Subject: Bag palletizer for our cement and feed plants

We want a low-level bag palletizing machine: filled bags arrive near the floor and full pallets leave near the floor. Today two people stack every bag by hand. We plan forty machines a year at a middle price.

Bags weigh 25 to 50 kg. They lie about 600 x 400 mm, up to 140 mm thick once settled, but come off the sewing line lumpy. The line hands them over 440 mm above the floor. We need 400 bags an hour, 4,000 hours a year, in an unheated and dusty hall.

Pallets are timber, 1,200 x 1,000 x 150 mm, with runners along the 1,000 mm side. Loads weigh up to 1,500 kg and stand up to 1.2 m above the pallet, in interlocked layers. A fork truck brings empty pallets singly and takes full ones from the end opposite the infeed. We may add a pallet magazine later, so leave somewhere to fix it.

The machine must fit in 13 x 3.4 m under a 3.6 m ceiling, on a flat slab without pits. It may weigh 3 tonnes at most, without bags. The supply is 380 V three-phase on a 63 A socket, with 14 kW of installed motors at most, and air at 0.6 MPa.

We supply the fence and light curtain, which must join your emergency-stop circuit. After a stop or an air failure, no bag or pallet that the machine is holding up may come down.

Our own welding and sheet-metal shop will build it. Its laser and press brake take sheet up to 3 m long, and its lathe takes 1 m between centres. Forty a year will not pay for casting patterns or press tools.

# The design

**What 400 bags an hour and 1,500 kg ask**

- One bag every 9 s. Thirty 50 kg bags make a full load, so building and changing a pallet may take 270 s.
- A five-bag layer fills 1,200 x 1,000 mm: three bags one way and two turned by 90°. The head needs X, Y and turn.
- The lift carries 1,500 kg plus a deck estimated at 280 kg: 1,780 x 9.81 = 17.5 kN.

**Move the pallet down, not the bag**

| Choice | Alternative | Why it loses |
|---|---|---|
| Gantry at fixed height, sinking pallet deck | Gantry with a vertical mast | A 1.73 m stack, 0.57 m of head and bridge and 1.25 m of stroke make 3.55 m, before any clearance, guide overlap or drive. The ceiling is 3.6 m |
| Same | Jointed-arm robot | The bought arm and controller displace work that the shop can do |
| Deck hung on chains | Scissor lift | It must fold into the 230 mm under the deck beams, and pits are ruled out |
| Incline at 27° | Incline at 18° | The 1.8 m rise needs 2.0 m more floor: 13.6 m against 13 |
| Combs under the bag | Suction | Dusty, lumpy bags seal badly |

While a pallet is being built, the heavy load sinks one layer at a time. The feeder lies under the incline and table, which saves floor length.

**Getting the bag up and flat**

A 1.6 m infeed belt takes the bag at 438 mm. The incline has a rough belt with 6 mm cleats. A 50 kg bag with 0.3 friction pulls 491 x (0.454 + 0.267) = 354 N, or 19 N m on the 110 mm drum; the drive gives 125. A second belt above presses the bag in a 143 mm gap, set by nuts on four studs. Nine square rollers then shake it under a floating cage of press rollers.

**Lifting a soft bag off rollers**

Ten 50 mm rollers at 105 mm pitch leave 55 mm gaps. Nine 25 mm fingers a side pass with 15 mm to spare each way. Closed, their tops stand 18 mm above the rollers and their undersides clear them by 8 mm, so closing the combs lifts the bag and no lifting axis is needed. The roller chain dips under idlers to let the fingers through.

Half a bag, 245 N, at the fingertips is 200 mm from the comb pivot: 49 N m. A 50 mm cylinder gives 1,060 N on a 57 mm arm: 60 N m. A 600 mm bag against its stop lies on five fingers a side, with its centre 205 mm off the turn axis, which the control must allow for. Each finger bends by 49 N x 255 mm = 12.5 N m. A 25 x 10 mm section then sees 30 MPa.

Opening tips sweep down to 2,149 mm. The stack photocell looks at 1,887 mm, so a neighbouring bag 140 mm thick stays 122 mm below them. The price is a 336 mm drop for each bag.

**Three axes**

| Axis | Needs | Has |
|---|---|---|
| Bridge, 1,950 mm | 240 kg x 3 m/s² = 720 N | 4.8 N m x 10 x 0.95 / 0.0407 m = 1,120 N |
| Carriage, 900 mm | 160 kg x 2.5 m/s² = 400 N | 560 N |
| Turn, 270° | about 10 kg m² x 8 rad/s² = 80 N m | 2.4 x 16 x 3 x 0.92 = 106 N m |

The moving masses are estimates. The bridge runs on profile rails with wiped ball blocks: under 1.5 kN on the worst one, against a 26 kN rating. Plain bushes would have to slide some 5,000 km a year in dust. With 1.5 kN in the middle of the 2,130 mm bay, a 120 x 4 mm top rail sags about 0.4 mm.

Air and signals cross the turn joint through a rotary union with a slip ring. A cable that bears 360° per metre would need 0.75 m of free length, and so a mast on the carriage.

**Lowering 1,500 kg**

Four 16A chains carry the deck. One lower shaft drives the front pair, and tie chains at the top drive the rear pair. A 4 kW motor, 30:1 worm gearbox and 14:27 chain stage give 26.5 x 57.9 x 0.8 x 0.93 / 0.061 m = 18.7 kN at 158 mm/s.

The drive chain pulls 1,070 N m / 0.109 m = 9.8 kN; it breaks at 111 kN. It hangs 142 mm outside the bearing and bends the 60 mm shaft by 1.4 kN m: 77 MPa at the keyway. The motor's 40 N m brake faces 17.5 kN x 0.061 / 57.9 = 18 N m.

Gaps between pallet supports are at most 495 mm, under half of a 1,000 mm pallet. Runners must therefore travel lengthwise. On the feeder, two air lifters can hold a waiting pallet 83 mm above the chains. Slotted brackets on the front posts await the magazine.

**What a welding shop makes forty times a year**

| Pieces | Material | Process and what it asks |
|---|---|---|
| Main frame | S235 tube, 120 x 4 | Sawn, jig-drilled, welded. Walls are thin for threads, so tapped bars are plug-welded inside |
| Conveyor and table sides | S235 sheet, 3 and 4 mm | Laser, brake. The 3.87 m incline sides are welded from two lengths |
| Lift drive shaft | C45, 60 mm | Bought with its keyway, cut to length |
| Rear lift shaft, bridge and feeder cross shafts | S235 tube and journals | Short journals fit the lathe; pinned, then welded |
| Deck and outfeed rollers | S235 tube, C45 ends | Sawn, turned; one weld at each rim |
| Fingers, comb arms | S235 | Bent flat bar; laser-cut plate |
| Spindle, housing, turn gears | C45 | Turned; bearing seats ground, teeth hobbed |
| Gripper beams | Aluminium 6063-T6 | Slotted extrusion, sawn |
| Guide wheels, wear strips | Acetal | Turned; sawn and drilled |
| Bag guides, bag stop, table pan | Stainless 304 | Laser; guides and stop bent |

The frame uses 42 m of tube at 14.3 kg/m, about 600 kg, which suits the 3 t limit. Motors, reducers, bearings, chains, belts, rails, cylinders and controls are bought. The insert bearings are sealed against dust.

**Cables, air and stopping**

The cabinet hangs between the far posts. Two drag chains serve the bridge and carriage, and the deck's cables hang in a loop. Five stop buttons and the site's guards share one safety relay. A stop vents the air supply, while pilot check valves hold the combs and lifters. The drives ramp down, and after 0.5 s the contactors open and the lift and bridge brakes close.

**Building and servicing it**

1. Weld and paint the frame, then anchor it.
2. Fit the lift shafts, then the deck from above. Level it on its chain yokes.
3. Add covers, feeder, outfeed and cabinet.
4. Set the table on its studs; fit rails, bridge, carriage and gripper, then the press cage.
5. Bolt on the incline, flattener and infeed.

Belts and drive chains tension in slots; the short chains between rollers run at fixed centres. For work under the empty raised deck, two pins go into sockets on the posts.

**Check against the brief**

| Target | Verdict |
|---|---|
| 400 bags/h | To be tested. About 5 s a bag and 25 s a pallet change give 175 s for 30 bags |
| 50 kg bag | Missed: 49 of 60 N m at the fingertips at rest, but with the head turned the bridge's start adds 25 kg x 3 m/s² x 0.27 m = 20 N m, and with it straight the carriage's and the turn's together add 25 kg x (2.5 + 8 x 0.205) m/s² x 0.27 m = 28 N m. Partway round, all three add up to 25 kg x (3.9 + 8 x 0.205) m/s² x 0.27 m = 37 N m, so the combs would give way. They need 63 mm cylinders: 60 x (63/50)² = 95 N m against 86, and staggered starts for more margin. The room for these beside the gripper beams has to be checked, and so has the way of the head plate's ears past the bridge drive's front cross shaft when the head turns |
| 1,500 kg pallet | To be tested: 17.5 of 18.7 kN, on an estimated deck mass and without the timber pallet; the two may weigh 400 kg together |
| 1.2 m stack | Met: 1,887 - 527 = 1,360 mm |
| Five-bag layers | Missed as drawn: the farthest bag needs 1,940 of 1,950 mm, so the pallet may overrun its sensor by only 10 mm. From 183 mm/s that means an even stop in 0.11 s, too short for a motor without a brake, so the photocell must move towards the infeed, past the next roller, and the control must time the stop from there by the overrun measured |
| 13 x 3.4 m, 3.6 m high | Met: 11.6 x 3.02 m, 3.20 m high |
| 440 mm infeed | Met: 438 mm, on adjustable legs |
| Empty pallets by fork truck | Missed: the forks go in from the side under the runners, in the 83 mm over the chains, and the lifter bars reach only 290 mm from the middle, so they carry mainly the middle runner. They must also hold the pallet near both outer runners; how they can do so between the chains has to be worked out |
| Full pallets by fork truck | Open: they stop 245 mm inside the outfeed's end, so the buyer must confirm a truck that lifts 1,500 kg plus the timber pallet at 745 mm from the fork heels |
| Fence and light curtain | Met: they join the stop circuit at the cabinet's terminals |
| 3 t | To be weighed: estimated at 2,470 kg, but adding up the pieces gives nearer 2,780 kg |
| 14 kW, 63 A | Met: motors total 13.75 kW; 36 A at full load |
| 4,000 h/year in dust | To be tested. Feed dust can explode and wet air can freeze in the valves: the buyer must name the dust zone and lowest temperature, to choose motors, cabinet and air dryer |
| Nothing comes down after a stop | To be tested for the lift and the air cylinders. Missed on the incline: its motor has no brake and its 15:1 worm can run back, as a 50 kg bag pulls 223 N downhill against 131 N of friction. It needs a backstop |
| Magazine mounting | Met as a place to fix it: brackets with 88 x 12 mm slots. Their strength must be worked out for the magazine chosen |
| Shop limits | Met for sheet and turning lengths, 2,710 of 3,000 mm and 797 of 1,000 mm; grinding and hobbing must be bought in |
| Middle price | Not costed |

One weak spot I don't accept: the lift has no fall-arrest pawl, so the fence must keep people from under a loaded deck. Catches must lock the deck to the posts if a chain breaks; their strength, and their weight within the 3 t, have to be worked out.

These weak spots stay open:
- The lift's end sensors act 25 mm before its buffers. An even stop from 158 mm/s must take under 0.3 s, so the inverter's ramp must be set to that and tried under full load.
- The 336 mm drop needs trials with the weakest bags. If they burst, the stack photocell must go higher.
- The rotary union's thread and outline must be checked against the supplier's drawing.
- Long sheets and tubes need their cut edges dressed by hand before painting.

I have yet to put the deck catches, comb cylinders, lifter bars, incline backstop and photocell position into the model below. I won't release it without all five; only the photocell's timing can be settled on the first machine.

design.py (build123d, millimetres) builds the pieces and their assembly, and ends with product, the parts list, where each made piece names the folder of its shop programs. Its other words: bodies: what moves as one, the first standing still; joins: how the copies of a body hold; joints: a tree, each at 0 in the pose drawn; stops: copies that meet at the end of a range; loops: pins that close a linkage; couples: gears, screws, belts and cables; cables: drawn only; order: each copy with the way it comes from, and how far; show: about six seconds of the product at work; stands: false if it is held, hung or bolted down; mounted: what a wall, door or bench holds; carries: the load of its use; yearly: how many are made in a year; spec: the ratings, loads, sizes and flows of such a product; turn: leaves its place by turning; drives: what moves each axis; tools: tool points with their payload. Part 1 of 7:

FILE: design.py
import math
from contextlib import contextmanager

from build123d import *


# X follows the bags. The origin is on the floor, midway between the front faces of the infeed posts.
NEAR, FAR = SIDES = (-1, 1)

# Stock sections: width, height, wall
POST = 120
FRAME_TUBE = (POST, POST, 4)
FLAT_TUBE = (100, 50, 3)
FEEDER_TUBE = (50, 100, 4)
DECK_TUBE = (70, 70, 5)
OUTFEED_TUBE = (70, 50, 3)
SMALL_TUBE = (50, 50, 3)
TIE_TUBE = (40, 40, 2)
RAILING_TUBE = (30, 30, 2)
BAR_TUBE = (20, 20, 1.5)
SLEEVE_TUBE = (50, 50, 4.5)
LEG_TUBE = (40, 40, 4)
SKID_TUBE = (40, 20, 2)
ROD = 20

# Main frame
HEIGHT, HALF_WIDTH, CAP = 2670, 1135, 6
POST_X = FRONT_X, BAY_X, REAR_X = (60, 1080, 3330)
POST_Y, INSIDE = HALF_WIDTH - POST / 2, HALF_WIDTH - POST
FRAME_MID, BAY_MID, CABINET_X = (FRONT_X + REAR_X) / 2, (BAY_X + REAR_X) / 2, (FRONT_X + BAY_X) / 2
BAY = REAR_X - BAY_X - POST
TOP_Z, TABLE_BEAM_Z = HEIGHT - POST / 2, 1785
STUB_Y, STUB_LENGTH = 705, 155
RAILING_SPAN, RAILING_Y, RAILING_TOP, RAILING_LOW, RAILING_BARS = 1560, 1112, 1256, 460, 5
RAILING_BOLT_Y, RAILING_FOOT = (1042, 1074), 12
COVER_Z, COVER_WIDTH, CLEAT_Z, CLEAT_IN = 2290, 200, (660, 1810), 20
SIDE_CLEAT_Z, STUD_PAD, HOLDER_Z = 2420, 20, 430
BRACKET_X, BRACKET_Z, BRACKET_PLATE = 30, 492, 8  # the slotted brackets on the front posts
BRACKET_WEB, BRACKET_FLANGE, BRACKET_SLOT = (68, 112), (50, 82), (88, 12)
EXIT_STALK_Y, EXIT_STALK, BLOCK_CELL, BLOCK_CELL_Z = -595, (14, 90), (42, 42, 14), 66

# Pallet lift
LIFT_X, LIFT_HIGH, LIFT_STROKE = (1263, 3128), 2420, 1450
LIFT_BEARINGS, BEARING_PADS = (212, 210), (20, 25)  # front and rear
LIFT_CHAIN_Y, TIE_CHAIN_Y, LIFT_BEARING_Y = 1040, 1085, 1097
LIFT_SHAFT, RETURN_SHAFT, LIFT_TEETH, GEARBOX_TEETH, SHAFT_TEETH = 60, 50, 15, 14, 27
HOIST_HUB, SHAFT_HUB, GEARBOX_HUB = (92, (-22, 62)), (100, (-22, 98)), (85, (-22, 48))  # diameter, from and to
HOIST_KEY, SHAFT_KEY, RETURN_KEY = (80, 20), (110, 38), (45, 18)  # length, and place in the hub
TIE_TEETH, TIE_IDLER, TIE_TAKE_UP = 12, (LIFT_X[1] - 140, LIFT_HIGH - 43), 105  # the slot takes up two links
HANGER_PLATE, HEAD_PIN_Y, HEAD_WASHER = 10, 1122, 3
GEARBOX_X, GEARBOX_Y, GEARBOX_Z, WORM_OFFSET, WORM_RATIO, GEARBOX_SHAFT, GEARBOX_TAKE_UP = 672, -1085, 320, 135, 30, 55, 24
GEARBOX_FOOT, GEARBOX_TOP, GEARBOX_TOE, GEARBOX_BOLTS = 180, 160, 195, [(x, y) for x in (-125, 45) for y in (-95, 95)]
DRIVE_CHAIN_Y, GUARD_Y, GUARD_RADIUS, GUARD_DEPTH = -1239, -1295, 130, 88
GUARD_STUD_Z = (200, 270)
DECK_Z, DECK_RAIL_Y, DECK_HALF, CORNER_PLATE = 265, 810, 950, 15
DECK_OUT = DECK_HALF + CORNER_PLATE
DECK_ROLLER_X, DECK_ROLLER, DECK_ROLLER_LENGTH = (1435, 1930, 2285, 2640, 2995), 80, 1440  # no gap is half of a 1000 pallet
DECK_CHAIN_Y, DECK_SEAT, DECK_TEETH, DECK_KEY, PALLET = 759, 35, 20, 36, 1400
DECK_MOTOR_BACK, DECK_MOTOR_Z, DECK_TIE_Z = 87, 143, 260  # the motor stands back from the last roller
OUTFEED_X = [REAR_X + 266 * k for k in range(7)]  # it starts between the rear posts, so that no roller carries a full pallet alone
WHEEL, WHEEL_Z, GUIDE_BAR, SHIM = 70, (290, 385), 15, 5
ANCHOR_Z, ANCHOR, ANCHOR_STUD, ANCHOR_STUD_X = 305, (90, 25), 230, (-30, 30)
ANCHOR_BOLT_X, YOKE, YOKE_LINKS = (-28, 0, 28), 20, (6, 10)  # the chain's two ends, in links above the lower sprocket
LIFT_FLAG, SOCKET_X, SOCKET_Z = 30, 50, 1640  # the sensors' target, and the locking pins' sockets
LIFT_RUN, DECK_LOOP_Z = 25, 1400  # the deck's way to stop from a sensor to its buffers, and the top of its cables' loop
WHEEL_RISE, LIFT_STOP, LIFT_STOP_Y, LIFT_STOP_BOLTS, BUFFER = (0, 95), 50, 998, (-34, -58), 20  # the rear wheels ride above the chain anchor

# Belt conveyors, each measured from its head drum
INCLINE_HEAD, INCLINE_ANGLE, INCLINE_LENGTH = (-1260, 0, 2155), 27, 3960
FLATTENER_HEAD, FLATTENER_LENGTH = (-1720, 0, 280), 1300
INFEED_HEAD, INFEED_LENGTH = (-4935, 0, 360), 1600
CHANNEL, CHANNEL_FLANGE, CHANNEL_LIP, CHANNEL_SHEET, CHANNEL_END = 160, 45, 20, 3, 45
WEB_Y = 325
WEB_OUT, FLANGE_Y = WEB_Y + CHANNEL_SHEET, WEB_Y + CHANNEL_FLANGE / 2
DRUM, DRUM_LENGTH, SHAFT, DRUM_BEARING_Y = 110, 620, 25, 361
BELT_WIDTH, BELT, BED_TOP, BED_END, CLEAT_PITCH = 600, 4, 74, 200, 480
TAKE_UP, TAKE_UP_BOLTS, TAKE_UP_END = 8, [(x, z) for x in (-108, -192) for z in (-28, 28)], -260
DRIVE_SPAN, DRIVE_STAND, DRIVE_CHAIN_OFF, DRIVE_TEETH = 400, 102, 82, 17
STUD_X, STUD_LENGTH = (-2120, -2700), 450
HANGER_X, HANGER_DROP, PAD_BOLT = -134, 164, 45
INCLINE_LEG_X, INFEED_LEG_X, LEG_SLEEVE, LEG_LOW = -3850, (-225, -1375), 215, 60
INCLINE_STALK_X, INFEED_STALK_X, STALK_BOLT = (-732, -3580), (-630, -1300), 30
GUARD_SCREW_X = (-75, -290)
DRUM_GUARD_Y, DRUM_GUARD_BACK, GUARD_NOSE = 78, -335, -30  # its face from the screws, its open end, and the centre of the flattener's round end
PANS, PAN_START, PAN_LENGTH, PAN_DEPTH, PAN_SHEET, PAN_SCREWS = 4, -220, 885, 60, 1.5, (80, 755)
INFEED_GUIDE_Y, INFEED_GUIDE_Z, INFEED_GUIDE = 280, 157, (-1560, 60)

# Roller table
TABLE_START, TABLE_STEP, TABLE_END, TABLE_Y, TABLE_LOW, TABLE_SHEET = -1196, 66, 1075, 310, 1893, 4
TABLE_IN = TABLE_Y - TABLE_SHEET
ROLL_Z, SHAKER, SHAKER_PITCH, SHAKER_BEARING_Y, SHAKER_CHAIN_Y = 2180, 60, 138, 337, 372
SHAKER_X = [-1106 + SHAKER_PITCH * k for k in range(9)]
PICK_X, PICK_PITCH, PICK_ROLLER, SLOT, SLOT_LOW, COMB_TOP = 570, 105, 50, 55, 2105, 2200
PICK_ROLLER_X = [PICK_X + PICK_PITCH * (k - 4.5) for k in range(10)]
FINGER_X = [PICK_PITCH * (k - 4) for k in range(9)]
ROLLER_TEETH, ROW, PICK_TEETH, IDLER_TEETH, PICK_CHAIN_Y = 14, 20, 10, 15, 287
IDLERS = [(104, 1990), *((PICK_X + x, 2070) for x in FINGER_X), (1030, 1990)]
SHAKER_MOTOR, SHAKER_SLANT, PICK_MOTOR = (-162, 1980), -45, (850, 1818)
TABLE_STUD_X, TABLE_STUD_Y = (60, 1045), 340
GUSSET_SLOT, SPARE_STALK_X = 36, -570
GUSSET_BOLTS = [(x, z) for x in (-1162, -1103) for z in (1957, 2029)]
TABLE_STALK_X, TABLE_STALK_Y, TABLE_STALK_Z, STALK_FOOT, STALK_FOOT_BOLTS = (-902, -210), {NEAR: 390, FAR: 415}, 2080, 8, (-45, 35)
BAG_GUIDE, BAG_GUIDE_Y, BAG_GUIDE_Z, CROSS = (-1060, 60), 250, 2300, 23
CANTILEVER, CANTILEVER_Y, CANTILEVER_Z, RISER, CANTILEVER_BOLT_X = 560, 330, 2585, 60, -490
PRESS_PIVOT, PRESS_HUB, PRESS_TAIL, PRESS_LIFT = (-360, 2505), (130, -55), (-175, 40), 30
CAGE, CAGE_CIRCLE, CAGE_HALF, CAGE_ROLLERS, PRESS_ARM_Y = 210, 150, 215, 6, 233
CAGE_TUBE_END = CAGE_HALF - 6.5  # room for an end cap and its play
PRESS_STOP = (45, 175)  # radius and angle of the stop pin from the pivot
PRESS_BOLT_Z, PRESS_DROP = (105, 135), 55  # the hangers slide down in slots: the cage rests 85 to 140 over the rollers and floats 72
GATE_X, GATE_Z, GATE_WIDTH, GATE_STROKE = 1116, 2080, 400, 100  # the bag stop

# Gantry
X_SHAFT_X, X_BELT_Y, X_BELT, X_RAIL_Y, X_RAIL, X_TRAVEL = (265, 3125), 1200, 40, 1100, 3230, 1950
RAIL_SCREW_PITCH = 180  # every third hole; the capped ones between are left out
X_RAIL_SCREWS = [RAIL_SCREW_PITCH * (k - 8.5) for k in range(18)]
X_REDUCER_Y, X_BUFFER_Y, X_BUFFER_Z, STRIKER = 1330, 1156, 2680, (-50, 195)
LIMIT_RUN, OVERRUN = 10, 30  # past the working travel, to the limit switch and to the shock absorber
PULLEY, PULLEY_TEETH, BELT_PITCH, AXIS_RATIO = 80, 32, 8, 10
BRIDGE_Z, BRIDGE_GAUGE, BRIDGE_HALF = 2731, 250, 1245
BRIDGE_TOP = BRIDGE_Z + FLAT_TUBE[1]
Y_RAIL, Y_TRAVEL, Y_PULLEY_Y, Y_IDLER_Y, Y_BELT_X, Y_BELT, Y_BLOCK_Y = 1700, 450, 1130, -990, 120, 30, 130
Y_REDUCER_X = Y_BELT_X - 30
END_SHAFT, END_SHAFT_HALF, END_SHAFT_Y, END_SHAFT_Z = 30, 160, -1055, 2752  # at the bridge's near end
Y_IDLER, Y_IDLER_TEETH = 60, 24
Y_IDLER_RISE = (PULLEY - Y_IDLER) / 2
Y_RAIL_SCREWS = [RAIL_SCREW_PITCH * (k - 4.5) for k in range(10)]
IDLER_BRACKET_X, IDLER_RING = 210, 40
CARRIAGE_Z, CARRIAGE = 2831, (580, 340, 10)
CARRIAGE_TOP = CARRIAGE_Z + CARRIAGE[2]
X_CLAMP_BOLTS, Y_CLAMP_BOLTS = [[(r * a, s * b) for r in SIDES for s in SIDES] for a, b in ((20, 26), (55, 21))]
X_CLAMP, BELT_CLAMP = 42, 12  # each end of a bridge belt has its clamp, which slides in slots to tension it
BELT_HANGER, BELT_HANGER_X = 200, 80
X_TRAY, X_TRAY_Y, TRAY_BRACKET_X, DRAG_ARM = (1200, 3300), 1340, (1400, 2150, 2900), 200
DRAG_X, DRAG_LOW, DRAG_BEND_Y, DRAG_TRAY, DRAG_LINK, DRAG_HEIGHT, DRAG_FLOOR = -340, 2763, -410, (-840, 600), 52, 30, 17
X_DRAG, Y_DRAG = (75, 94, 20, 1), (62, 50, 6, 6)  # bend radius, width, links of the upper and of the lower run
MODULE, PINION_TEETH, GEAR_TEETH, GEAR_FACE, TURN_RATIO = 2.5, 22, 66, 25, 16
GEAR_HUB, PINION_HUB = (45, 62), (ROD, 40)  # bore and outside
TURN_FLAG, TURN_SENSOR_Z = 66, 2900  # a screw head on the gear marks home
GEAR_SPAN = MODULE * (PINION_TEETH + GEAR_TEETH) / 2
HOUSING_LOW, HOUSING_TOP, HOUSING_CIRCLE, GEAR_Z, STAND_TOP, SPINDLE_CIRCLE = 2700, 2852, 132, 2866, 2915, 100
CONE_PRESS, CONE_SLIDE, CUP_SEAT = 50.02, 49.98, 79.97  # ground for bearing 32010: m6, g6 and N7
SEAL_SEAT, NIPPLE_Z, HOSE_WAY_Z = 12, 2770, 2650
STAND_BOLTS = [(x, y) for x in (-28, 28) for y in (-112, 112)]
UNION, UNION_LOW, UNION_TOP, UNION_SHAFT = 56, 16, 91, 30  # the rotary union's case, its ends above the spindle, and its shaft
UNION_THREAD, UNION_PITCH, UNION_STEM, UNION_TAP = 27, 2, 16, 20  # stud end M27x2 to ISO 9974, its length and the depth tapped for it
UNION_INLETS, UNION_REACH = {NEAR: 45, FAR: 77}, 46  # heights of the cable's socket and of the hose's fitting, and their reach from the axis
UNION_TAIL, LEAD_X = 28, 5  # the rotor's outlets: below the spindle's end, and beside the axis
TORQUE_PIN, TORQUE_ARM, FORK_PLAY = 8, 50, 0.6

# Gripper
PROFILE, PROFILE_X, PROFILE_Z, PROFILE_LENGTH, HEAD_PLATE = 60, 150, 2560, 720, 12
HEAD_Z = PROFILE_Z + PROFILE / 2
HEAD_WIDTH, HEAD_BOLT_Y = 330, 120
COMB_Y, COMB_SWING, COMB_SHAFT, COMB_BEARING, COMB_ARM = 250, 60, 35, 205, 20
LEVER, LEVER_LEAN, LEVER_HUB, LEVER_EYE, LEVER_STEP, LEVER_KEY = 75, 40, (56, 25), (32, 15), 30, 25  # hub and eye: diameter and thickness
SWING_BORE, CYLINDER_X, CYLINDER_PINS = 50, 235, 390  # from pin to pin with the rod out and the comb shut
FINGER, FINGER_BAR, FINGER_Y, FINGER_Z, FINGER_TIP, COMB_BAR_Z = 25, 10, 310, 2218, 50, (2375, 2275)

# Pallet feeder
FEEDER_Y, FEEDER_Z, FEEDER_START, FEEDER_END, FEEDER_TAIL, FEEDER_HEAD, FEEDER_TEETH = 530, 290, -2060, 855, -2225, 945, 24
FEEDER_MID = (FEEDER_START + FEEDER_END) / 2
FEEDER_IN, FEEDER_OUT = FEEDER_Y - FEEDER_TUBE[0] / 2, FEEDER_Y + FEEDER_TUBE[0] / 2
FEEDER_LEG_X, FEEDER_STUB_X, FEEDER_STUB = (-1955, 665), (-1524, -321), 275
FEEDER_MOTOR, FEEDER_DRIVE_Y, FEEDER_DRIVE_TEETH = (831, 148), 440, 25  # 10.9 m/min, to match the deck's 11
HEAD_PLATE_BOLTS = [(x, z) for x in (FEEDER_END - 70, FEEDER_END - 25) for z in (-26, 26)]
WEAR_LENGTH, WEAR_GAP, WEAR_HOLES = 970, 2, (-380, 0, 380)  # three strips a rail, with room to grow
WEAR_X = [(WEAR_LENGTH + WEAR_GAP) * k for k in (-1, 0, 1)]
WEAR_SCREWS = [x + hole for x in WEAR_X for hole in WEAR_HOLES]
PUSHER_X, PUSHER_REACH, PUSHER_EAR, PUSHER_HOLE = -175, 42, 28, 14  # each chain's eared link, on the return run
LIFTER_X, LIFTER_TOP, LIFTER_ROD_Y, LIFTER_STROKE = (-1465, -650), 355, 200, 100

# Cabinet
CABINET_WIDTH, CABINET_HEIGHT, CABINET_DEPTH, CABINET_Y, CABINET_Z = 880, 1400, 290, 880, 575
CABINET_BOLT_X = (-380, 380)
FLOOR_GLANDS, ROOF_GLANDS, GLAND_Y = [60 * (k - 3) for k in range(7)], [60 * (k - 4.5) for k in range(10)], 90
DOOR_SWING, MAINS_GLAND = 180, -260
PANEL_EARTH, FLOOR_EARTH, DOOR_EARTH, FRAME_EARTH = (290, 110), (300, 120), (340, 120), (0, -95)
FAN_AT, VENT_AT, VENT, VENT_SCREWS = (-200, 250), (-200, 1220), 177, 188
STATION_Z, STATION_PAD, INCLINE_STATION_X, INFEED_STATION_X = 1300, 6, -3150, -1480  # the stop buttons away from the cabinet
PANEL_BOLTS, PANEL_STAND = [(x, z) for x in (-360, 360) for z in (100, 1300)], 15

# Catalogue sizes
SENSOR_REACH = 17.5  # from a lug to the target: 16 of barrel and a gap of 1.5
CHAINS = {"08B": (12.7, 8.5, 7.8, 16, 11.8), "12A": (19.05, 11.9, 12.6, 24, 18), "16A": (25.4, 15.9, 15.8, 32, 24)}  # ISO 606: pitch, roller, inside, width, plate
DUPLEX = (-14.65, 14.65)  # the rows of chain 16A-2
INSERTS = {204: (20, 29, 31, 47), 205: (25, 34, 34, 52), 210: (50, 62, 52, 90), 212: (60, 76, 65, 110)}  # UC: bore, ring, width, outer ring
PILLOWS = {204: (33.3, 127, 95, 38, 13, 14, 64), 205: (36.5, 140, 105, 38, 13, 15, 70), 210: (57.2, 206, 159, 60, 20, 21, 112), 212: (69.8, 241, 184, 70, 20, 27, 136)}  # UCP: height, length, bolts, width, hole, foot, boss
FLANGES = {204: (86, 64, 12, 26, 16), 205: (95, 70, 14, 28, 18)}  # UCF: square, bolts, flange, height, centre
RAILS = {20: (20, 17.5, 30, 5, 8.5), 25: (23, 22, 36, 6, 9)}  # profile rail ISO 12090: width, height, height with its block, screw, counterbore
BLOCKS = {20: (44, 77.5, 32, 36, 5, 6), 25: (48, 84, 35, 35, 6, 8)}  # HGH-CA: width, length, screws across and along, screw, its hole's depth
BLOCK_CAP = 13
SHOCK_THREAD, SHOCK_STROKE, SHOCK_REACH = 25, 50, 90  # M25x1.5; from its lock nut to its cap
KEYS = {19: (6, 6, 3.5), 20: (6, 6, 3.5), 22: (6, 6, 3.5), 25: (8, 7, 4), 28: (8, 7, 4), 35: (10, 8, 5), 45: (14, 9, 5.5), 50: (14, 9, 5.5), 55: (16, 10, 6), 60: (18, 11, 7)}  # DIN 6885: width, height, depth in the shaft
HEXAGONS = {5: (8, 3.5, 4.7), 6: (10, 4, 5.2), 8: (13, 5.3, 6.8), 10: (16, 6.4, 8.4), 12: (18, 7.5, 10.8), 16: (24, 10, 14.8), 20: (30, 12.5, 18)}  # flats, head, nut
CAP_HEADS = {5: (8.5, 4), 6: (10, 5), 8: (13, 6), 10: (16, 8)}  # ISO 4762: head, socket
PITCHES = {4: 0.7, 5: 0.8, 6: 1, 8: 1.25, 10: 1.5, 12: 1.75, 16: 2, 20: 2.5}
SERVOS = {80: (160, 70, 90, 6, 19, 35), 130: (225, 110, 145, 8, 22, 55)}  # by flange: length, spigot, bolt circle, screw, shaft, its length
REDUCERS = {80: (125, 90, 60, 100, 6, 20, 48), 130: (160, 130, 80, 145, 8, 25, 55)}  # length, output flange, spigot, bolt circle, screw, shaft, its length
WORM_WIDTH, WORM_CIRCLE, WORM_CENTRES = 106, 95, 63  # NMRV063
HELICAL_FOOT, HELICAL_BOLTS, HELICAL_CHAIN = 110, [(x, z) for x in (-55, 55) for z in (-30, -100)], 40
CYLINDERS = {50: (65, 106, 40, 29), 63: (75, 121, 45, 36)}  # ISO 15552 by bore: E, L8, B, end cap
CYLINDER_BORE, CYLINDER_BOLTS, ROD_THREAD = 63, 56.5, 32  # the lifters' bore, TG, and A of the M16x1.5
CYLINDER, CYLINDER_LENGTH, CYLINDER_BOSS, _ = CYLINDERS[CYLINDER_BORE]
SLOT_LIP, SLOT_NUT = 6, 9.5  # a profile's slot 10, and the height of its nut
ROD_CLEVIS, REAR_CLEVIS = (32, 16), (60, 32)  # ISO 8140 and ISO 15552 MP2: width and slot
# Shoulder pins: head, its height, shank, its length, thread, its length
PINS = {"head": (40, 6, 29.95, 116.5, 20, 32), "wheel": (30, 4, 19.9, 30, 12, 38), "idler": (20, 4, 14.95, 28, 10, 17), "press": (22, 4, 13.8, 10.6, 10, 21),
        "clevis": (22, 4, 15.9, 31.9, 10, 14), "pivot": (18, 4, 11.9, 59.9, 8, 13)}
LIFT_LOW = [POST + pad + PILLOWS[size][0] for pad, size in zip(BEARING_PADS, LIFT_BEARINGS)]
LIFT_KEY_TOP = LIFT_SHAFT / 2 + KEYS[LIFT_SHAFT][1] - KEYS[LIFT_SHAFT][2]
PLUG = 10  # holes through which nut bars are plug-welded, while two of their screws hold them

STEEL, SHAFT_STEEL, STAINLESS, ACETAL = "mild steel S235", "steel C45", "stainless steel 304", "acetal (POM)"
WHITE, TEAL, RED, GREY, PALE = "#e9e9e4 paint", "#1fb39a paint", "#c5262c paint", "#73766a paint", "#c3c4b8 paint"
BLUE, GREEN, SILVER, BLACK, HOUSING = "#1b2c78 paint", "#2f4630 paint", "#b9bbbd paint", "#1c1c1c paint", "#55574a paint"
ZINC, DARK, BRIGHT = "zinc steel", "blackened steel", "steel"

X, Y, Z = Vector(1, 0, 0), Vector(0, 1, 0), Vector(0, 0, 1)
ORIGIN = [(0, 0, 0)]
STANDING = (Align.CENTER, Align.CENTER, Align.MIN)
PIECES = {}


def title(function):
    return function.__name__.removeprefix("make_").replace("_", " ").capitalize()


def made(finish, material=STEEL, **more):
    """Enters a piece that the shop makes in the parts list."""
    def enter(function):
        PIECES[title(function)] = {"folder": function.__name__.removeprefix("make_"), "material": material, "finish": finish, **more}
        return function
    return enter


def bought(name, finish, grams, **more):
    """Enters a bought piece in the parts list."""
    def enter(function):
        PIECES[title(function)] = {"bought": name, "finish": finish, "grams": grams, **more}
        return function
    return enter


def tapped(d, spots, way, depth, male=False, pitch=None):
    return [{"male": male, "d": d, "pitch": pitch or PITCHES[d], "from": list(spot), "to": list(Vector(spot) + way * depth)} for spot in spots]


def polar(radius, angle):
    return radius * math.cos(math.radians(angle)), radius * math.sin(math.radians(angle))


def circle_of(diameter, count=4, start=45):
    return [polar(diameter / 2, start + 360 * k / count) for k in range(count)]


def square_of(side):
    return [(a * side / 2, b * side / 2) for a in SIDES for b in SIDES]


def level(spots, z):
    return [(x, y, z) for x, y in spots]


def plugs(stations, every):
    """Places for plug welds, midway between screws."""
    return [(a + b) / 2 for a, b in zip(stations, stations[1:])][::every]


# ---------------------------------------------------------------- features, added to the part that is being built

def boss(d, spots, way, length, mode=Mode.ADD):
    if spots:
        with Locations(*[Plane(spot, z_dir=way).location for spot in spots]):
            Cylinder(d / 2, length, align=STANDING, mode=mode)


def drill(d, spots, way, depth):
    boss(d, spots, way, depth, Mode.SUBTRACT)


def block(xs, ys, zs, mode=Mode.ADD):
    """A box between limits; a single number is a width about 0."""
    spans = [(-s / 2, s / 2) if isinstance(s, (int, float)) else s for s in (xs, ys, zs)]
    with Locations(tuple((a + b) / 2 for a, b in spans)):
        Box(*(abs(b - a) for a, b in spans), mode=mode)


def pocket(xs, ys, zs):
    block(xs, ys, zs, Mode.SUBTRACT)


def turn(outline, mode=Mode.ADD):
    """Revolves (radius, z) points about Z."""
    with BuildSketch(Plane.XZ) as section:
        with BuildLine():
            Polyline(*outline, close=True)
        make_face()
    revolve(section.sketch, Axis.Z, mode=mode)


def hub_keyway(bore, zs):
    width, height, depth = KEYS[bore]
    pocket((0, bore / 2 - depth + height + 0.3), width, zs)


def shaft_keyways(d, length, stations):
    width, _, depth = KEYS[d]
    with BuildSketch(Plane.YZ.offset(d / 2 - depth)) as slots:
        with Locations(*[(0, z) for z in stations]):
            SlotOverall(length, width, rotation=90)
    extrude(slots.sketch, depth + 1, mode=Mode.SUBTRACT)


def fitted_key(d, zs):
    """The key that a bought shaft comes with."""
    width, height, depth = KEYS[d]
    block((0, d / 2 - depth + height), width, zs)


def rounded_box(width, height, radius, zs, mode=Mode.ADD):
    with BuildSketch(Plane.XY.offset(zs[0])) as outline:
        RectangleRounded(width, height, radius)
    extrude(outline.sketch, zs[1] - zs[0], mode=mode)


# ---------------------------------------------------------------- sketches

def folded(line, sheet, radius, plane=Plane.YZ):
    """The section of a bent sheet, from its middle line and inside radius."""
    points = [Vector(p) for p in line]
    normals = [Z.cross(b - a).normalized() for a, b in zip(points, points[1:])]
    pairs = list(zip([normals[0], *normals], [*normals, normals[-1]]))
    mitres = [(a + b) * (sheet / 2 / (1 + a.dot(b))) for a, b in pairs]
    with BuildSketch(plane) as section:
        Polygon(*[p - m for p, m in zip(points, mitres)], *[p + m for p, m in zip(points, mitres)][::-1], align=None)
        for point, mitre, (a, b) in list(zip(points, mitres, pairs))[1:-1]:
            inward = mitre * math.copysign(1, a.cross(b).Z)
            fillet(section.vertices().sort_by_distance(point + inward)[0], radius)
            fillet(section.vertices().sort_by_distance(point - inward)[0], radius + sheet)
    return section.sketch


def wraps(wheels):
    """For wheels (x, y, radius) taken anticlockwise: the angle at which a belt meets each, and its wrap. A wheel outside the loop has a negative radius."""
    leaves = [math.degrees(math.atan2(v - y, u - x) - math.acos((r - s) / math.hypot(u - x, v - y))) for (x, y, r), (u, v, s) in zip(wheels, [*wheels[1:], wheels[0]])]
    return [(leaves[k - 1], (leaves[k] - leaves[k - 1]) % math.copysign(360, wheels[k][2])) for k in range(len(wheels))]


def hull(wheels, grow=0, plane=Plane.XY):
    """The area inside a taut line round the wheels."""
    arcs = [[Vector(x, y) + Vector(polar(r + grow, start + wrap * share)) for share in (0, 0.5, 1)] for (x, y, r), (start, wrap) in zip(wheels, wraps(wheels))]
    with BuildSketch(plane) as area:
        with BuildLine():
            for arc, following in zip(arcs, [*arcs[1:], arcs[0]]):
                ThreePointArc(*arc)
                Line(arc[2], following[0])
        make_face()
    return area.sketch


def gear_outline(teeth, backlash=0.1):
    """Involute teeth of 20 degrees, one of them on +X."""
    pitch = MODULE * teeth / 2
    base, root, tip = pitch * math.cos(math.radians(20)), pitch - 1.25 * MODULE, pitch + MODULE
    involute = lambda r: math.tan(math.acos(base / r)) - math.acos(base / r)
    half = lambda r: math.degrees((math.pi * MODULE / 2 - backlash) / (2 * pitch) + involute(pitch) - involute(max(r, base)))
    radii = [root + (tip - root) * k / 5 for k in range(6)]
    with BuildSketch() as outline:
        with BuildLine():
            for k in range(teeth):
                middle, step = 360 * k / teeth, 360 / teeth
                Spline(*[polar(r, middle - half(r)) for r in radii])
                ThreePointArc(polar(tip, middle - half(tip)), polar(tip, middle), polar(tip, middle + half(tip)))
                Spline(*[polar(r, middle + half(r)) for r in radii[::-1]])
                ThreePointArc(polar(root, middle + half(root)), polar(root, middle + step / 2), polar(root, middle + step - half(root)))
        make_face()
    return outline.sketch


# ---------------------------------------------------------------- families of pieces

def box_tube(section, length, holes=()):
    """A hollow section along Z about its middle. holes: (diameter, spots, way, depth)."""
    width, height, wall = section
    with BuildPart() as tube:
        with BuildSketch():
            RectangleRounded(width, height, 2 * wall)
            RectangleRounded(width - 2 * wall, height - 2 * wall, wall, mode=Mode.SUBTRACT)
        extrude(amount=length / 2, both=True)
        for hole in holes:
            drill(*hole)
    return tube.part


def nut_bar(width, thickness, length, d, spots):
    """A tapped flat bar along Z, plug-welded inside a hollow section. spots: (x, z)"""
    with BuildPart() as bar:
        Box(width, thickness, length)
        drill(d, [(x, thickness / 2, z) for x, z in spots], -Y, thickness)
    return bar.part


def round_tube(d, wall, length):
    with BuildPart() as tube:
        with BuildSketch():
            Circle(d / 2)
            Circle(d / 2 - wall, mode=Mode.SUBTRACT)
        extrude(amount=length / 2, both=True)
    return tube.part


def shaft(d, zs, key=0, stations=()):
    with BuildPart() as bar:
        boss(d, [(0, 0, zs[0])], Z, zs[1] - zs[0])
        if stations:
            shaft_keyways(d, key, stations)
    return bar.part


def shaft_tube(d, wall, length):
    """The middle of a long shaft, drilled for the pins that clock its two journals."""
    with BuildPart() as tube:
        add(round_tube(d, wall, length))
        drill(CLOCK_PIN, [(0, d / 2, end * (length - SOCKET) / 2) for end in SIDES], -Y, d)
    return tube.part


def journal_outline(d, tube, end):
    """A spigot with 0.1 of play in the tube, a shoulder for the tube's end, and a lead-in at both ends."""
    outside, wall, length = tube
    spigot, shoulder = outside / 2 - wall - 0.05, length / 2
    start = shoulder - SOCKET
    return [(0, start), (spigot - 1, start), (spigot, start + 1), (spigot, shoulder), (d / 2, shoulder), (d / 2, end - 1), (d / 2 - 1, end), (0, end)]


def journal(d, tube, end, key, stations):
    with BuildPart() as bar:
        turn(journal_outline(d, tube, end))
        shaft_keyways(d, key, stations)
        drill(CLOCK_PIN, [(0, d / 2, (tube[2] - SOCKET) / 2)], -Y, d)
    return bar.part


def axle(d, length, thread, ends=SIDES):
    """A bar about its middle with tapped ends."""
    with BuildPart() as bar:
        Cylinder(d / 2, length)
        for end in ends:
            drill(thread, [(0, 0, end * length / 2)], Z * -end, 2.5 * thread)
    return bar.part


def plate(xs, ys, sheet, holes=(), corner=3):
    """A flat plate on z = 0. holes: (diameter, spots)."""
    (x0, x1), (y0, y1) = [(-s / 2, s / 2) if isinstance(s, (int, float)) else s for s in (xs, ys)]
    with BuildPart() as blank:
        with BuildSketch():
            with Locations(((x0 + x1) / 2, (y0 + y1) / 2)):
                RectangleRounded(x1 - x0, y1 - y0, corner)
            for d, spots in holes:
                with Locations(*spots):
                    Circle(d / 2, mode=Mode.SUBTRACT)
        extrude(amount=sheet)
    return blank.part


def disc(d, bore, sheet, holes=()):
    with BuildPart() as blank:
        with BuildSketch():
            Circle(d / 2)
            for size, spots in [(bore, ORIGIN), *holes]:
                with Locations(*spots):
                    Circle(size / 2, mode=Mode.SUBTRACT)
        extrude(amount=sheet)
    return blank.part


def shoulder_pin(kind, washer=0):
    """Head under z = 0, then the shank, a seat for its washer, and a thread with its relief."""
    head, height, d, length, thread, run = PINS[kind]
    pitch, end = PITCHES[thread], length + run
    neck, relief = thread / 2 - 0.8 * pitch, length + washer + 2 * pitch
    seat = [(thread / 2, length), (thread / 2, length + washer)] if washer else []
    with BuildPart() as pin:
        turn([(0, -height), (head / 2, -height), (head / 2, 0), (d / 2, 0), (d / 2, length - 0.5), (d / 2 - 0.5, length), *seat,
              (neck, length + washer), (neck, relief), (thread / 2, relief), (thread / 2, end - 1), (thread / 2 - 1, end), (0, end)])
    return pin.part


def pin_thread(kind, washer=0):
    *_, length, thread, run = PINS[kind]
    return tapped(thread, [(0, 0, length + run)], -Z, run - washer - 2 * PITCHES[thread], male=True)


def belt(wheels, width, thickness=BELT):
    with BuildPart() as loop:
        extrude(hull(wheels, thickness), width / 2, both=True)
        extrude(hull(wheels), width / 2, both=True, mode=Mode.SUBTRACT)
    return loop.part


def pitch_radius(size, teeth):
    return CHAINS[size][0] / 2 / math.sin(math.pi / teeth)


def plain_chain(size, sprockets, rows=(0,)):
    """A covered roller chain round (x, y, teeth), as a band with room for the teeth."""
    pitch, roller, inside, width, height = CHAINS[size]
    wheels = [(x, y, pitch_radius(size, teeth)) for x, y, teeth in sprockets]
    with BuildPart() as chain:
        extrude(hull(wheels, height / 2), width / 2 + rows[-1], both=True)
        extrude(hull(wheels, -height / 2), width / 2 + rows[-1], both=True, mode=Mode.SUBTRACT)
        for x, y, r in wheels:
            drill(2 * abs(r) + 0.7 * roller + 0.1, [(x, y, z - inside / 2) for z in rows], Z, inside)
    return chain.part


def roller_chain(size, teeth, span, pushers=()):
    """An open-running roller chain round two like sprockets on X, with its side plates and rollers. pushers: the x of each link of the lower run that has two ears."""
    pitch, roller, inside, width, height = CHAINS[size]
    radius, way = pitch_radius(size, teeth), Vector(span).normalized()
    seats = [Vector(spot) for spot in circle_of(2 * radius, teeth, 0)]
    ends = []
    for centre, out in ((Vector(span), way), (Vector(), -way)):
        across = Z.cross(out)
        wrapped = sorted((s for s in seats if s.dot(out) > -0.01), key=across.dot)
        run_off = lambda seat, side: [across * side * radius + out * (seat.dot(out) - pitch * k) for k in (1, 2)]
        ends.append([centre + p for p in (*run_off(wrapped[0], -1)[::-1], *wrapped, *run_off(wrapped[-1], 1))])
    pins = []
    for end, other in (ends, ends[::-1]):
        links = round((other[0] - end[-1]).length / pitch)
        pins += [*end, *(end[-1] + (other[0] - end[-1]) * (k / links) for k in range(1, links))]
    beside = lambda a, b, spot, off: spot + (b - a).normalized().cross(Z) * off
    with BuildPart() as chain:
        with BuildSketch(Plane.XY.offset(inside / 2), Plane.XY.offset(-width / 2)):
            for side, mode in ((1, Mode.ADD), (-1, Mode.SUBTRACT)):
                waists = [beside(a, b, (a + b) / 2, side * 0.33 * height) for a, b in zip([pins[-1], *pins], [*pins, pins[0]])]
                crowns = [beside(pins[k - 1], pins[(k + 1) % len(pins)], pin, side * height / 2) for k, pin in enumerate(pins)]
                add(Face(Wire([Edge.make_three_point_arc(*arc) for arc in zip(waists, crowns, waists[1:])])), mode=mode)
            for pusher in pushers:
                link = min(((a + b) / 2 for a, b in zip(pins, pins[1:])), key=lambda middle: (middle - Vector(pusher, -radius)).length)
                eye = (link.X, link.Y - PUSHER_REACH)
                add(hull([(*eye, PUSHER_EAR / 2), *((link.X - s * pitch / 2, link.Y - 1, height / 2 - 2) for s in SIDES)]))
                with Locations(eye):
                    Circle(PUSHER_HOLE / 2, mode=Mode.SUBTRACT)
        extrude(amount=(width - inside) / 2, dir=Z, clean=False)
        add([Solid.make_cylinder(roller / 2, inside, Plane(pin - Z * inside / 2)) for pin in pins], clean=False)
    return chain.part


def sprocket(size, teeth, bore, hub, hub_zs, rows=(0,), keyed=False, screw=0):
    """Rims about z = rows, with a roller seat and the keyway on +X and the set screw on +Y."""
    pitch, roller, inside, *_ = CHAINS[size]
    radius, seat, step = pitch_radius(size, teeth), roller / 2 + 0.05, 360 / teeth
    tip = radius + 0.35 * roller
    corners = [Vector(polar(tip, -0.44 * step)), *(Vector(radius, 0) + Vector(polar(seat, a)) for a in (235, 180, 125)), Vector(polar(tip, 0.44 * step)), Vector(polar(tip, 0.56 * step))]
    with BuildPart() as wheel:
        with BuildSketch(*[Plane.XY.offset(z) for z in rows]):
            with BuildLine():
                for k in range(teeth):
                    tooth = [p.rotate(Axis.Z, k * step) for p in corners]
                    Line(*tooth[:2])
                    ThreePointArc(*tooth[1:4])
                    Polyline(*tooth[3:])
            make_face()
        extrude(amount=inside / 2 - 0.3, both=True)
        boss(hub, [(0, 0, hub_zs[0])], Z, hub_zs[1] - hub_zs[0])
        drill(bore, [(0, 0, -100)], Z, 200)
        if keyed:
            hub_keyway(bore, 200)
        if screw:
            drill(screw, [(0, 0, hub_zs[1] - screw - 1)], Y, hub / 2)
    return wheel.part


def hub_thread(bore, hub, end, screw):
    return tapped(screw, [(0, hub / 2, end - screw - 1)], -Y, (hub - bore) / 2)


def lift_shaft_sprocket(teeth, hub, rows=(0,)):
    """A second set screw keeps the key in the shaft's open keyway."""
    d, (_, end) = hub
    with BuildPart() as wheel:
        add(sprocket("16A", teeth, LIFT_SHAFT, *hub, rows=rows, keyed=True, screw=10))
        drill(10, [(0, 0, end - 11)], X, d / 2)
    return wheel.part


def lift_hub_threads(hub):
    d, (_, end) = hub
    return hub_thread(LIFT_SHAFT, d, end, 10) + tapped(10, [(d / 2, 0, end - 11)], -X, d / 2 - LIFT_KEY_TOP)


# ---------------------------------------------------------------- standard parts

def make_bolt(d, length):
    flats, head, _ = HEXAGONS[d]
    with BuildPart() as bolt:
        with BuildSketch():
            RegularPolygon(flats / 2, 6, major_radius=False)
        extrude(amount=head)
        boss(d, ORIGIN, -Z, length)
    return bolt.part


def make_screw(d, length):
    head, socket = CAP_HEADS[d]
    with BuildPart() as screw:
        boss(head, ORIGIN, Z, d)
        boss(d, ORIGIN, -Z, length)
        with BuildSketch(Plane.XY.offset(d)):
            RegularPolygon(socket / 2, 6, major_radius=False)
        extrude(amount=-d / 2, mode=Mode.SUBTRACT)
    return screw.part


def make_button_screw(d, length):
    with BuildPart() as screw:
        boss(1.75 * d, ORIGIN, Z, 0.55 * d)
        fillet(screw.edges().sort_by(Axis.Z)[-1], 0.45 * d)
        boss(d, ORIGIN, -Z, length)
        with BuildSketch(Plane.XY.offset(0.55 * d)):
            RegularPolygon(d / 3, 6, major_radius=False)
        extrude(amount=-0.35 * d, mode=Mode.SUBTRACT)
    return screw.part


def make_countersunk_screw(d, length):
    with BuildPart() as screw:
        turn([(0, 0), (1.12 * d, 0), (d / 2, -0.62 * d), (d / 2, -length), (0, -length)])
        with BuildSketch():
            RegularPolygon(d / 3, 6, major_radius=False)
        extrude(amount=-0.4 * d, mode=Mode.SUBTRACT)
    return screw.part


def make_set_screw(d, length):
    with BuildPart() as screw:
        boss(d, ORIGIN, -Z, length)
        with BuildSketch():
            RegularPolygon(d / 4, 6, major_radius=False)
        extrude(amount=-d / 2, mode=Mode.SUBTRACT)
    return screw.part


def make_stud(d, length):
    return shaft(d, (-length, 0))


def make_nut(d):
    flats, _, height = HEXAGONS[d]
    with BuildPart() as nut:
        with BuildSketch():
            RegularPolygon(flats / 2, 6, major_radius=False)
            Circle(d / 2, mode=Mode.SUBTRACT)
        extrude(amount=height)
    return nut.part


def make_nyloc_nut(d):
    flats, _, height = HEXAGONS[d]
    with BuildPart() as nut:
        add(make_nut(d))
        turn([(d / 2, height), (0.47 * flats, height), (0.4 * flats, height + 0.3 * d), (d / 2, height + 0.3 * d)])
    return nut.part


def make_washer(d):
    return disc(*{20: (37, 21, 3)}[d])


@bought("T-slot nut M10 for a profile's slot 10", ZINC, 30, threads=tapped(10, ORIGIN, -Z, SLOT_NUT))
def make_slot_nut():
    """It bears under the slot's lips at z = 0, and slides along Y."""
    half = [(9.7, 0), (9.7, -5), (6, -SLOT_NUT)]
    with BuildPart() as nut:
        with BuildSketch(Plane.XZ):
            Polygon(*half[::-1], *((-x, z) for x, z in half), align=None)
        extrude(amount=15, both=True)
        drill(10, ORIGIN, -Z, SLOT_NUT)
    return nut.part


def make_dowel(d, length):
    return shaft(d, (0, length))


def make_key(width, height, length):
    with BuildPart() as key:
        with BuildSketch():
            SlotOverall(length, width)
        extrude(amount=height)
    return key.part


# ---------------------------------------------------------------- bearings and guides

def insert_seat(size, z, width):
    """The sealed outer ring in a housing, with the track of its balls."""
    _, ring, _, outer = INSERTS[size]
    drill(ring + 0.1, [(0, 0, z - 50)], Z, 100)
    drill((ring + outer) / 2 + 0.1, [(0, 0, z - 4.05)], Z, 8.1)
    for end in SIDES:
        drill(outer - 3, [(0, 0, z + end * (width / 2 - 3))], Z * end, 30)


def bearing_insert(size):
    bore, ring, width, outer = INSERTS[size]
    with BuildPart() as insert:
        Cylinder(ring / 2, width)
        Cylinder((ring + outer) / 4, 8)
        Cylinder(bore / 2, width, mode=Mode.SUBTRACT)
    return insert.part


def pillow_block(size):
    """The shaft along Z, the foot toward -Y."""
    height, length, bolts, width, hole, foot, eye = PILLOWS[size]
    with BuildPart() as housing:
        with BuildSketch():
            Circle(eye / 2)
            Polygon((-0.56 * eye, foot - height), (0.56 * eye, foot - height), (0.48 * eye, 0), (-0.48 * eye, 0), align=None)
        extrude(amount=0.35 * width, both=True)
        with BuildSketch(Plane.XZ.offset(height)):
            RectangleRounded(length, width, 8)
            with Locations((-bolts / 2, 0), (bolts / 2, 0)):
                Circle(hole / 2, mode=Mode.SUBTRACT)
        extrude(amount=-foot)
        boss(7, [(0, eye / 2 - 2, 0)], Y, 9)  # grease nipple
        insert_seat(size, 0, 0.7 * width)
    return housing.part


def flange_bearing(size):
    side, bolts, flange, height, centre = FLANGES[size]
    with BuildPart() as housing:
        rounded_box(side, side, 11, (0, flange))
        boss(INSERTS[size][3] + 14, ORIGIN, Z, height)
        drill(12, level(square_of(bolts), 0), Z, flange)
        insert_seat(size, centre, 2 * (height - centre))
    return housing.part


@bought("UCP204 pillow block bearing with clamp collar", HOUSING, 560)
def make_pillow_block_20():
    return pillow_block(204)


@bought("UCP204 pillow block bearing with clamp collar", BRIGHT, 100)
def make_pillow_ring_20():
    return bearing_insert(204)


@bought("UCP205 pillow block bearing with clamp collar", HOUSING, 680)
def make_pillow_block_25():
    return pillow_block(205)


@bought("UCP205 pillow block bearing with clamp collar", BRIGHT, 120)
def make_pillow_ring_25():
    return bearing_insert(205)


@bought("UCP210 pillow block bearing with clamp collar", HOUSING, 2300)
def make_pillow_block_50():
    return pillow_block(210)


@bought("UCP210 pillow block bearing with clamp collar", BRIGHT, 450)
def make_pillow_ring_50():
    return bearing_insert(210)


@bought("UCP212 pillow block bearing with clamp collar", HOUSING, 4000)
def make_pillow_block_60():
    return pillow_block(212)


@bought("UCP212 pillow block bearing with clamp collar", BRIGHT, 850)
def make_pillow_ring_60():
    return bearing_insert(212)


@bought("UCF204 flange bearing with clamp collar", HOUSING, 500)
def make_flange_bearing_20():
    return flange_bearing(204)


@bought("UCF204 flange bearing with clamp collar", BRIGHT, 100)
def make_flange_ring_20():
    return bearing_insert(204)


@bought("UCF205 flange bearing with clamp collar", HOUSING, 680)
def make_flange_bearing_25():
    return flange_bearing(205)


@bought("UCF205 flange bearing with clamp collar", BRIGHT, 120)
def make_flange_ring_25():
    return bearing_insert(205)


@bought("tapered roller bearing 32010 50x80x20", BRIGHT, 130)
def make_taper_cup():
    with BuildPart() as cup:
        turn([(33.05, 0), (40, 0), (40, 15.5), (37.05, 15.5)])
    return cup.part

@bought("tapered roller bearing 32010 50x80x20", BRIGHT, 240)
def make_taper_cone():
    with BuildPart() as cone:
        turn([(25, 0), (33, 0), (37, 15.5), (32, 20), (25, 20)])
    return cone.part


@bought("radial shaft seal DIN 3760 AS 62x80x10", "black rubber", 35, material="rubber NBR")
def make_shaft_seal():
    with BuildPart() as seal:
        turn([(32, 0), (40, 0), (40, 10), (38, 10), (38, 2), (34, 2), (33.5, 8), (32, 8), (30.8, 6.5), (32, 4)])
    return seal.part


@bought("grease nipple DIN 71412 A M6x1", ZINC, 4, threads=tapped(6, ORIGIN, -Z, 6, male=True))
def make_grease_nipple():
    with BuildPart() as nipple:
        turn([(0, -6), (3, -6), (3, 3), (2, 5), (3.25, 7), (2, 10), (0, 10)])
        with BuildSketch():
            RegularPolygon(3.5, 6, major_radius=False)
        extrude(amount=3)
    return nipple.part


def rail_section(size, play=0):
    width, height, *_ = RAILS[size]
    side = width / 2 + play
    half = [(side, 0), (side, 0.25 * height), (side - 3, 0.4 * height), (side - 3, 0.55 * height), (side, 0.7 * height), (side, height - 2), (side - 2, height + play)]
    return half + [(-x, y) for x, y in half[::-1]]


def profile_rail(size, length, stations):
    """Along Z, with its base on y = 0."""
    _, height, _, screw, counterbore = RAILS[size]
    with BuildPart() as rail:
        with BuildSketch():
            Polygon(*rail_section(size), align=None)
        extrude(amount=length / 2, both=True)
        for d, depth in ((screw + 1, height), (CAP_HEADS[screw][0] + 1, counterbore)):
            drill(d, [(0, height, z) for z in stations], -Y, depth)
    return rail.part


def block_screws(size):
    """Across and along the rail."""
    _, _, across, lengthwise, *_ = BLOCKS[size]
    return [(a * across / 2, b * lengthwise / 2) for a in SIDES for b in SIDES]


def rail_block(size):
    width, length, *_, screw, depth = BLOCKS[size]
    top = RAILS[size][2]
    with BuildPart() as runner:
        block(width, (5, top), length - 2 * BLOCK_CAP)
        block(width - 1, (5, top - 1), length)  # end caps and wipers
        with BuildSketch():
            Polygon(*rail_section(size, 0.03), align=None)
        extrude(amount=length / 2, both=True, mode=Mode.SUBTRACT)
        drill(screw, [(x, top, z) for x, z in block_screws(size)], -Y, depth)
    return runner.part


def block_threads(size):
    *_, screw, depth = BLOCKS[size]
    return tapped(screw, [(x, RAILS[size][2], z) for x, z in block_screws(size)], -Y, depth)


@bought("linear guide rail HGR25 x 3230", BRIGHT, 10400)
def make_bridge_rail():
    return profile_rail(25, X_RAIL, X_RAIL_SCREWS)


@bought("linear ball guide block HGH25CA with wipers, C 26 kN", BRIGHT, 510, threads=block_threads(25))
def make_bridge_block():
    return rail_block(25)


@bought("linear guide rail HGR20 x 1700", BRIGHT, 3750)
def make_carriage_rail():
    return profile_rail(20, Y_RAIL, Y_RAIL_SCREWS)


@bought("linear ball guide block HGH20CA with wipers, C 17 kN", BRIGHT, 300, threads=block_threads(20))
def make_carriage_block():
    return rail_block(20)


@bought("rubber buffer 30 x 20 with M8 stud", "black rubber", 30, threads=tapped(8, ORIGIN, -Z, 10, male=True))
def make_buffer():
    with BuildPart() as buffer:
        boss(30, ORIGIN, Z, BUFFER)
        fillet(buffer.edges().sort_by(Axis.Z)[-1], 4)
        boss(8, ORIGIN, -Z, 10)
    return buffer.part


@bought("hydraulic shock absorber M25x1.5 with lock nut, stroke 50, 150 J", DARK, 480, threads=tapped(SHOCK_THREAD, ORIGIN, -Z, 95, male=True, pitch=1.5))
def make_shock_absorber():
    with BuildPart() as absorber:
        boss(SHOCK_THREAD, [(0, 0, -95)], Z, 120)
        boss(8, [(0, 0, 25)], Z, SHOCK_STROKE)
        boss(22, [(0, 0, SHOCK_REACH)], -Z, 15)
        with BuildSketch():
            RegularPolygon(16, 6, major_radius=False)
        extrude(amount=8)
    return absorber.part


@bought("cross-over clamp for two 20 mm rods, plate with four U-bolts", ZINC, 190)
def make_cross_clamp():
    with BuildPart() as clamp:
        block((ROD / 2, CROSS - ROD / 2), 56, 56)
        for seat in (Plane.XY, Plane((CROSS, 0, 0), x_dir=-X, z_dir=Y)):
            for leg in (seat.offset(-20), seat.offset(20)):
                with BuildSketch(Plane(leg.from_local_coords((0, ROD / 2 + 3)), z_dir=leg.x_dir)):
                    Circle(3)
                revolve(axis=Axis(leg.origin, leg.z_dir), revolution_arc=180)
                boss(6, [leg.from_local_coords((0, s * (ROD / 2 + 3))) for s in SIDES], leg.x_dir, 22)
                with BuildSketch(*[Plane(leg.from_local_coords((CROSS - ROD / 2, s * (ROD / 2 + 3))), z_dir=leg.x_dir) for s in SIDES]):
                    RegularPolygon(5, 6, major_radius=False)
                extrude(amount=5)
    return clamp.part


# ---------------------------------------------------------------- sprockets, chains, pulleys and belts

@bought("sprocket 08B 17 teeth, bore 25 with keyway", DARK, 380, threads=hub_thread(25, 45, 24, 6))
def make_drive_sprocket():
    return sprocket("08B", DRIVE_TEETH, SHAFT, 45, (0, 24), keyed=True, screw=6)


@bought("sprocket 08B 25 teeth, bore 25 with keyway", DARK, 620, threads=hub_thread(25, 45, 24, 6))
def make_feeder_drive_sprocket():
    return sprocket("08B", FEEDER_DRIVE_TEETH, SHAFT, 45, (0, 24), keyed=True, screw=6)


@bought("double sprocket 08B 14 teeth, bore 20 with keyway", DARK, 360, threads=hub_thread(20, 40, 18, 6))
def make_shaker_sprocket():
    return sprocket("08B", ROLLER_TEETH, ROD, 40, (-ROW, 18), rows=(0, -ROW), keyed=True, screw=6)


@bought("double sprocket 08B 20 teeth, bore 35 with keyway", DARK, 760, threads=hub_thread(DECK_SEAT, 55, 22, 6))
def make_deck_sprocket():
    return sprocket("08B", DECK_TEETH, DECK_SEAT, 55, (-ROW - 4, 22), rows=(0, -ROW), keyed=True, screw=6)


@bought("idler sprocket 08B 15 teeth with ball bearing, bore 15", DARK, 190)
def make_idler_sprocket():
    return sprocket("08B", IDLER_TEETH, 15, 30, (-8.7, 18.7))


@bought("conveyor roller head for tube 50 x 2: sprocket 08B 10 teeth with ball bearing, bore 12", DARK, 210, threads=[tapped(6, [(0, s * 22.8, -27)], Y * -s, 12)[0] for s in SIDES])
def make_roller_head():
    with BuildPart() as head:
        add(sprocket("08B", PICK_TEETH, 12.1, 26, (-14, 18.7)))
        turn([(6.05, -37), (22, -37), (22.8, -36), (22.8, -17), (25, -17), (25, -14), (6.05, -14)])
        for s in SIDES:
            drill(6, [(0, s * 22.8, -27)], Y * -s, 12)
    return head.part


@bought("conveyor roller end cap for tube 50 x 2 with ball bearing, bore 12", "black plastic", 70)
def make_roller_cap():
    with BuildPart() as cap:  # its crush ribs, 0.4 over the tube's bore, are left out
        turn([(6.05, -20), (22, -20), (23.02, -19), (23.02, 0), (25, 0), (25, 3), (10, 3), (10, 5.7), (6.05, 5.7)])
    return cap.part


@bought("sprocket 12A 24 teeth, bore 25 with keyway", DARK, 1700, threads=hub_thread(25, 45, 24, 6))
def make_feeder_sprocket():
    return sprocket("12A", FEEDER_TEETH, SHAFT, 45, (0, 24), keyed=True, screw=6)


@bought("idler sprocket 12A 24 teeth with ball bearing, bore 20", DARK, 1800)
def make_feeder_idler():
    return sprocket("12A", FEEDER_TEETH, ROD + 0.1, 50, (-19, 19))


@bought("sprocket 16A 15 teeth, bore 50 with keyway", DARK, 1900, threads=hub_thread(RETURN_SHAFT, 82, 45, 10))
def make_lift_sprocket():
    return sprocket("16A", LIFT_TEETH, RETURN_SHAFT, 82, (0, 45), keyed=True, screw=10)


@bought("sprocket 16A 15 teeth, bore 60 with keyway, hub 84 long", DARK, 2900, threads=lift_hub_threads(HOIST_HUB))
def make_hoist_sprocket():
    return lift_shaft_sprocket(LIFT_TEETH, HOIST_HUB)


@bought("idler sprocket 16A 12 teeth with ball bearing, bore 20", DARK, 900)
def make_tie_idler():
    return sprocket("16A", TIE_TEETH, ROD, 30, (-14.7, 14.7))


@bought("double idler sprocket 16A 15 teeth with two ball bearings, bore 30", DARK, 4100)
def make_head_sprocket():
    return sprocket("16A", LIFT_TEETH, 30, 74, (INSIDE - LIFT_CHAIN_Y + 0.5, 71.5), rows=(0, TIE_CHAIN_Y - LIFT_CHAIN_Y))


@bought("duplex sprocket 16A-2 14 teeth, bore 55 with keyway", DARK, 2500, threads=hub_thread(GEARBOX_SHAFT, GEARBOX_HUB[0], GEARBOX_HUB[1][1], 10))
def make_gearbox_sprocket():
    return sprocket("16A", GEARBOX_TEETH, GEARBOX_SHAFT, *GEARBOX_HUB, rows=DUPLEX, keyed=True, screw=10)


@bought("duplex sprocket 16A-2 27 teeth, bore 60 with keyway, hub 120 long", DARK, 11200, threads=lift_hub_threads(SHAFT_HUB))
def make_shaft_sprocket():
    return lift_shaft_sprocket(SHAFT_TEETH, SHAFT_HUB, DUPLEX)


def chain_ends(end):
    """Heights above its lower sprocket of a lift chain's two end bushes."""
    pitch = CHAINS["16A"][0]
    run = LIFT_HIGH - LIFT_LOW[end] - 4 * pitch
    return [2 * pitch + (k - 2) * run / round(run / pitch) for k in YOKE_LINKS]


def lift_chain(end):
    """Open between the deck's two yokes; drawn endless"""
    with BuildPart() as chain:
        add(roller_chain("16A", LIFT_TEETH, (0, LIFT_HIGH - LIFT_LOW[end])), clean=False)
        add([Solid.make_cylinder(4.05, 40, Plane((STRAND, z, -20))) for z in chain_ends(end)], clean=False, mode=Mode.SUBTRACT)
    return chain.part


@bought("roller chain 16A, 185 links", DARK, 12200)
def make_lift_chain():
    return lift_chain(0)


@bought("roller chain 16A, 185 links", DARK, 12200)
def make_rear_lift_chain():
    return lift_chain(1)


@bought("roller chain 16A, 162 links", DARK, 10800)
def make_tie_chain():
    return plain_chain("16A", [(0, 0, LIFT_TEETH), (TIE_IDLER[0] - LIFT_X[0], TIE_IDLER[1] - LIFT_HIGH, TIE_TEETH), (LIFT_X[1] - LIFT_X[0], 0, LIFT_TEETH)])


@bought("duplex roller chain 16A-2, 68 links, breaking load 111 kN", DARK, 8900)
def make_gearbox_chain():
    return plain_chain("16A", [(0, 0, GEARBOX_TEETH), (LIFT_X[0] - GEARBOX_X, LIFT_LOW[0] - GEARBOX_Z, SHAFT_TEETH)], DUPLEX)


@bought("roller chain 12A, 358 links, one of them an eared pusher link", DARK, 10300)
def make_feeder_chain():
    return roller_chain("12A", FEEDER_TEETH, (FEEDER_HEAD - FEEDER_TAIL, 0), [PUSHER_X - FEEDER_TAIL])


@bought("roller chain 08B, 50 links", DARK, 440)
def make_feeder_drive_chain():
    return plain_chain("08B", [(0, 0, DRIVE_TEETH), (FEEDER_HEAD - FEEDER_MOTOR[0], FEEDER_Z - FEEDER_MOTOR[1], FEEDER_DRIVE_TEETH)])


@bought("roller chain 08B, 80 links", DARK, 700)
def make_drum_chain():
    return plain_chain("08B", [(0, 0, DRIVE_TEETH), (DRIVE_SPAN, 0, DRIVE_TEETH)])


@bought("roller chain 08B, 36 links", DARK, 320)
def make_shaker_chain():
    return plain_chain("08B", [(0, 0, ROLLER_TEETH), (SHAKER_PITCH, 0, ROLLER_TEETH)])


@bought("roller chain 08B, 56 links", DARK, 490)
def make_shaker_drive_chain():
    return plain_chain("08B", [(0, 0, DRIVE_TEETH), (SHAKER_X[-1] - SHAKER_MOTOR[0], ROLL_Z - SHAKER_MOTOR[1], ROLLER_TEETH)])


@bought("roller chain 08B, 392 links", DARK, 3400)
def make_pick_chain():
    """It dips under an idler between each two rollers, so that the fingers can pass."""
    run = [(*PICK_MOTOR, DRIVE_TEETH), (*IDLERS[-1], IDLER_TEETH)]
    for k in reversed(range(len(PICK_ROLLER_X))):
        run += [(PICK_ROLLER_X[k], ROLL_Z, PICK_TEETH), (*IDLERS[k], -IDLER_TEETH if k else IDLER_TEETH)]
    return plain_chain("08B", [(x - PICK_MOTOR[0], z - PICK_MOTOR[1], teeth) for x, z, teeth in run])


@bought("roller chain 08B, 98 links", DARK, 860)
def make_long_deck_chain():
    return plain_chain("08B", [(0, 0, DECK_TEETH), (DECK_ROLLER_X[1] - DECK_ROLLER_X[0], 0, DECK_TEETH)])


@bought("roller chain 08B, 76 links", DARK, 670)
def make_deck_chain():
    return plain_chain("08B", [(0, 0, DECK_TEETH), (DECK_ROLLER_X[2] - DECK_ROLLER_X[1], 0, DECK_TEETH)])


@bought("roller chain 08B, 62 links", DARK, 540)
def make_outfeed_chain():
    return plain_chain("08B", [(0, 0, DECK_TEETH), (OUTFEED_X[1] - OUTFEED_X[0], 0, DECK_TEETH)])


DECK_ROLLER_Z = DECK_Z + DECK_TUBE[1] / 2 + PILLOWS[205][0]


@bought("roller chain 08B, 56 links", DARK, 490)
def make_deck_drive_chain():
    return plain_chain("08B", [(0, 0, FEEDER_DRIVE_TEETH), (DECK_MOTOR_BACK, DECK_ROLLER_Z - DECK_MOTOR_Z, DECK_TEETH)])


def timing_pulley(width, bore, keyed=True, d=PULLEY, teeth=PULLEY_TEETH):
    with BuildPart() as pulley:
        with BuildSketch():
            Circle(d / 2)
            with PolarLocations(d / 2 - 0.8, teeth):
                Circle(2.6, mode=Mode.SUBTRACT)
        extrude(amount=width / 2 + 2, both=True)
        for end in SIDES:
            boss(d + 8, [(0, 0, end * (width / 2 + 2))], Z * end, 2)
        if not keyed:
            Cylinder(round(bore / 2) + 4, IDLER_RING)  # the bearings' inner rings
        drill(bore, [(0, 0, -width)], Z, 2 * width)
        if keyed:
            hub_keyway(bore, 2 * width)
            drill(6, ORIGIN, Y, d)
    return pulley.part
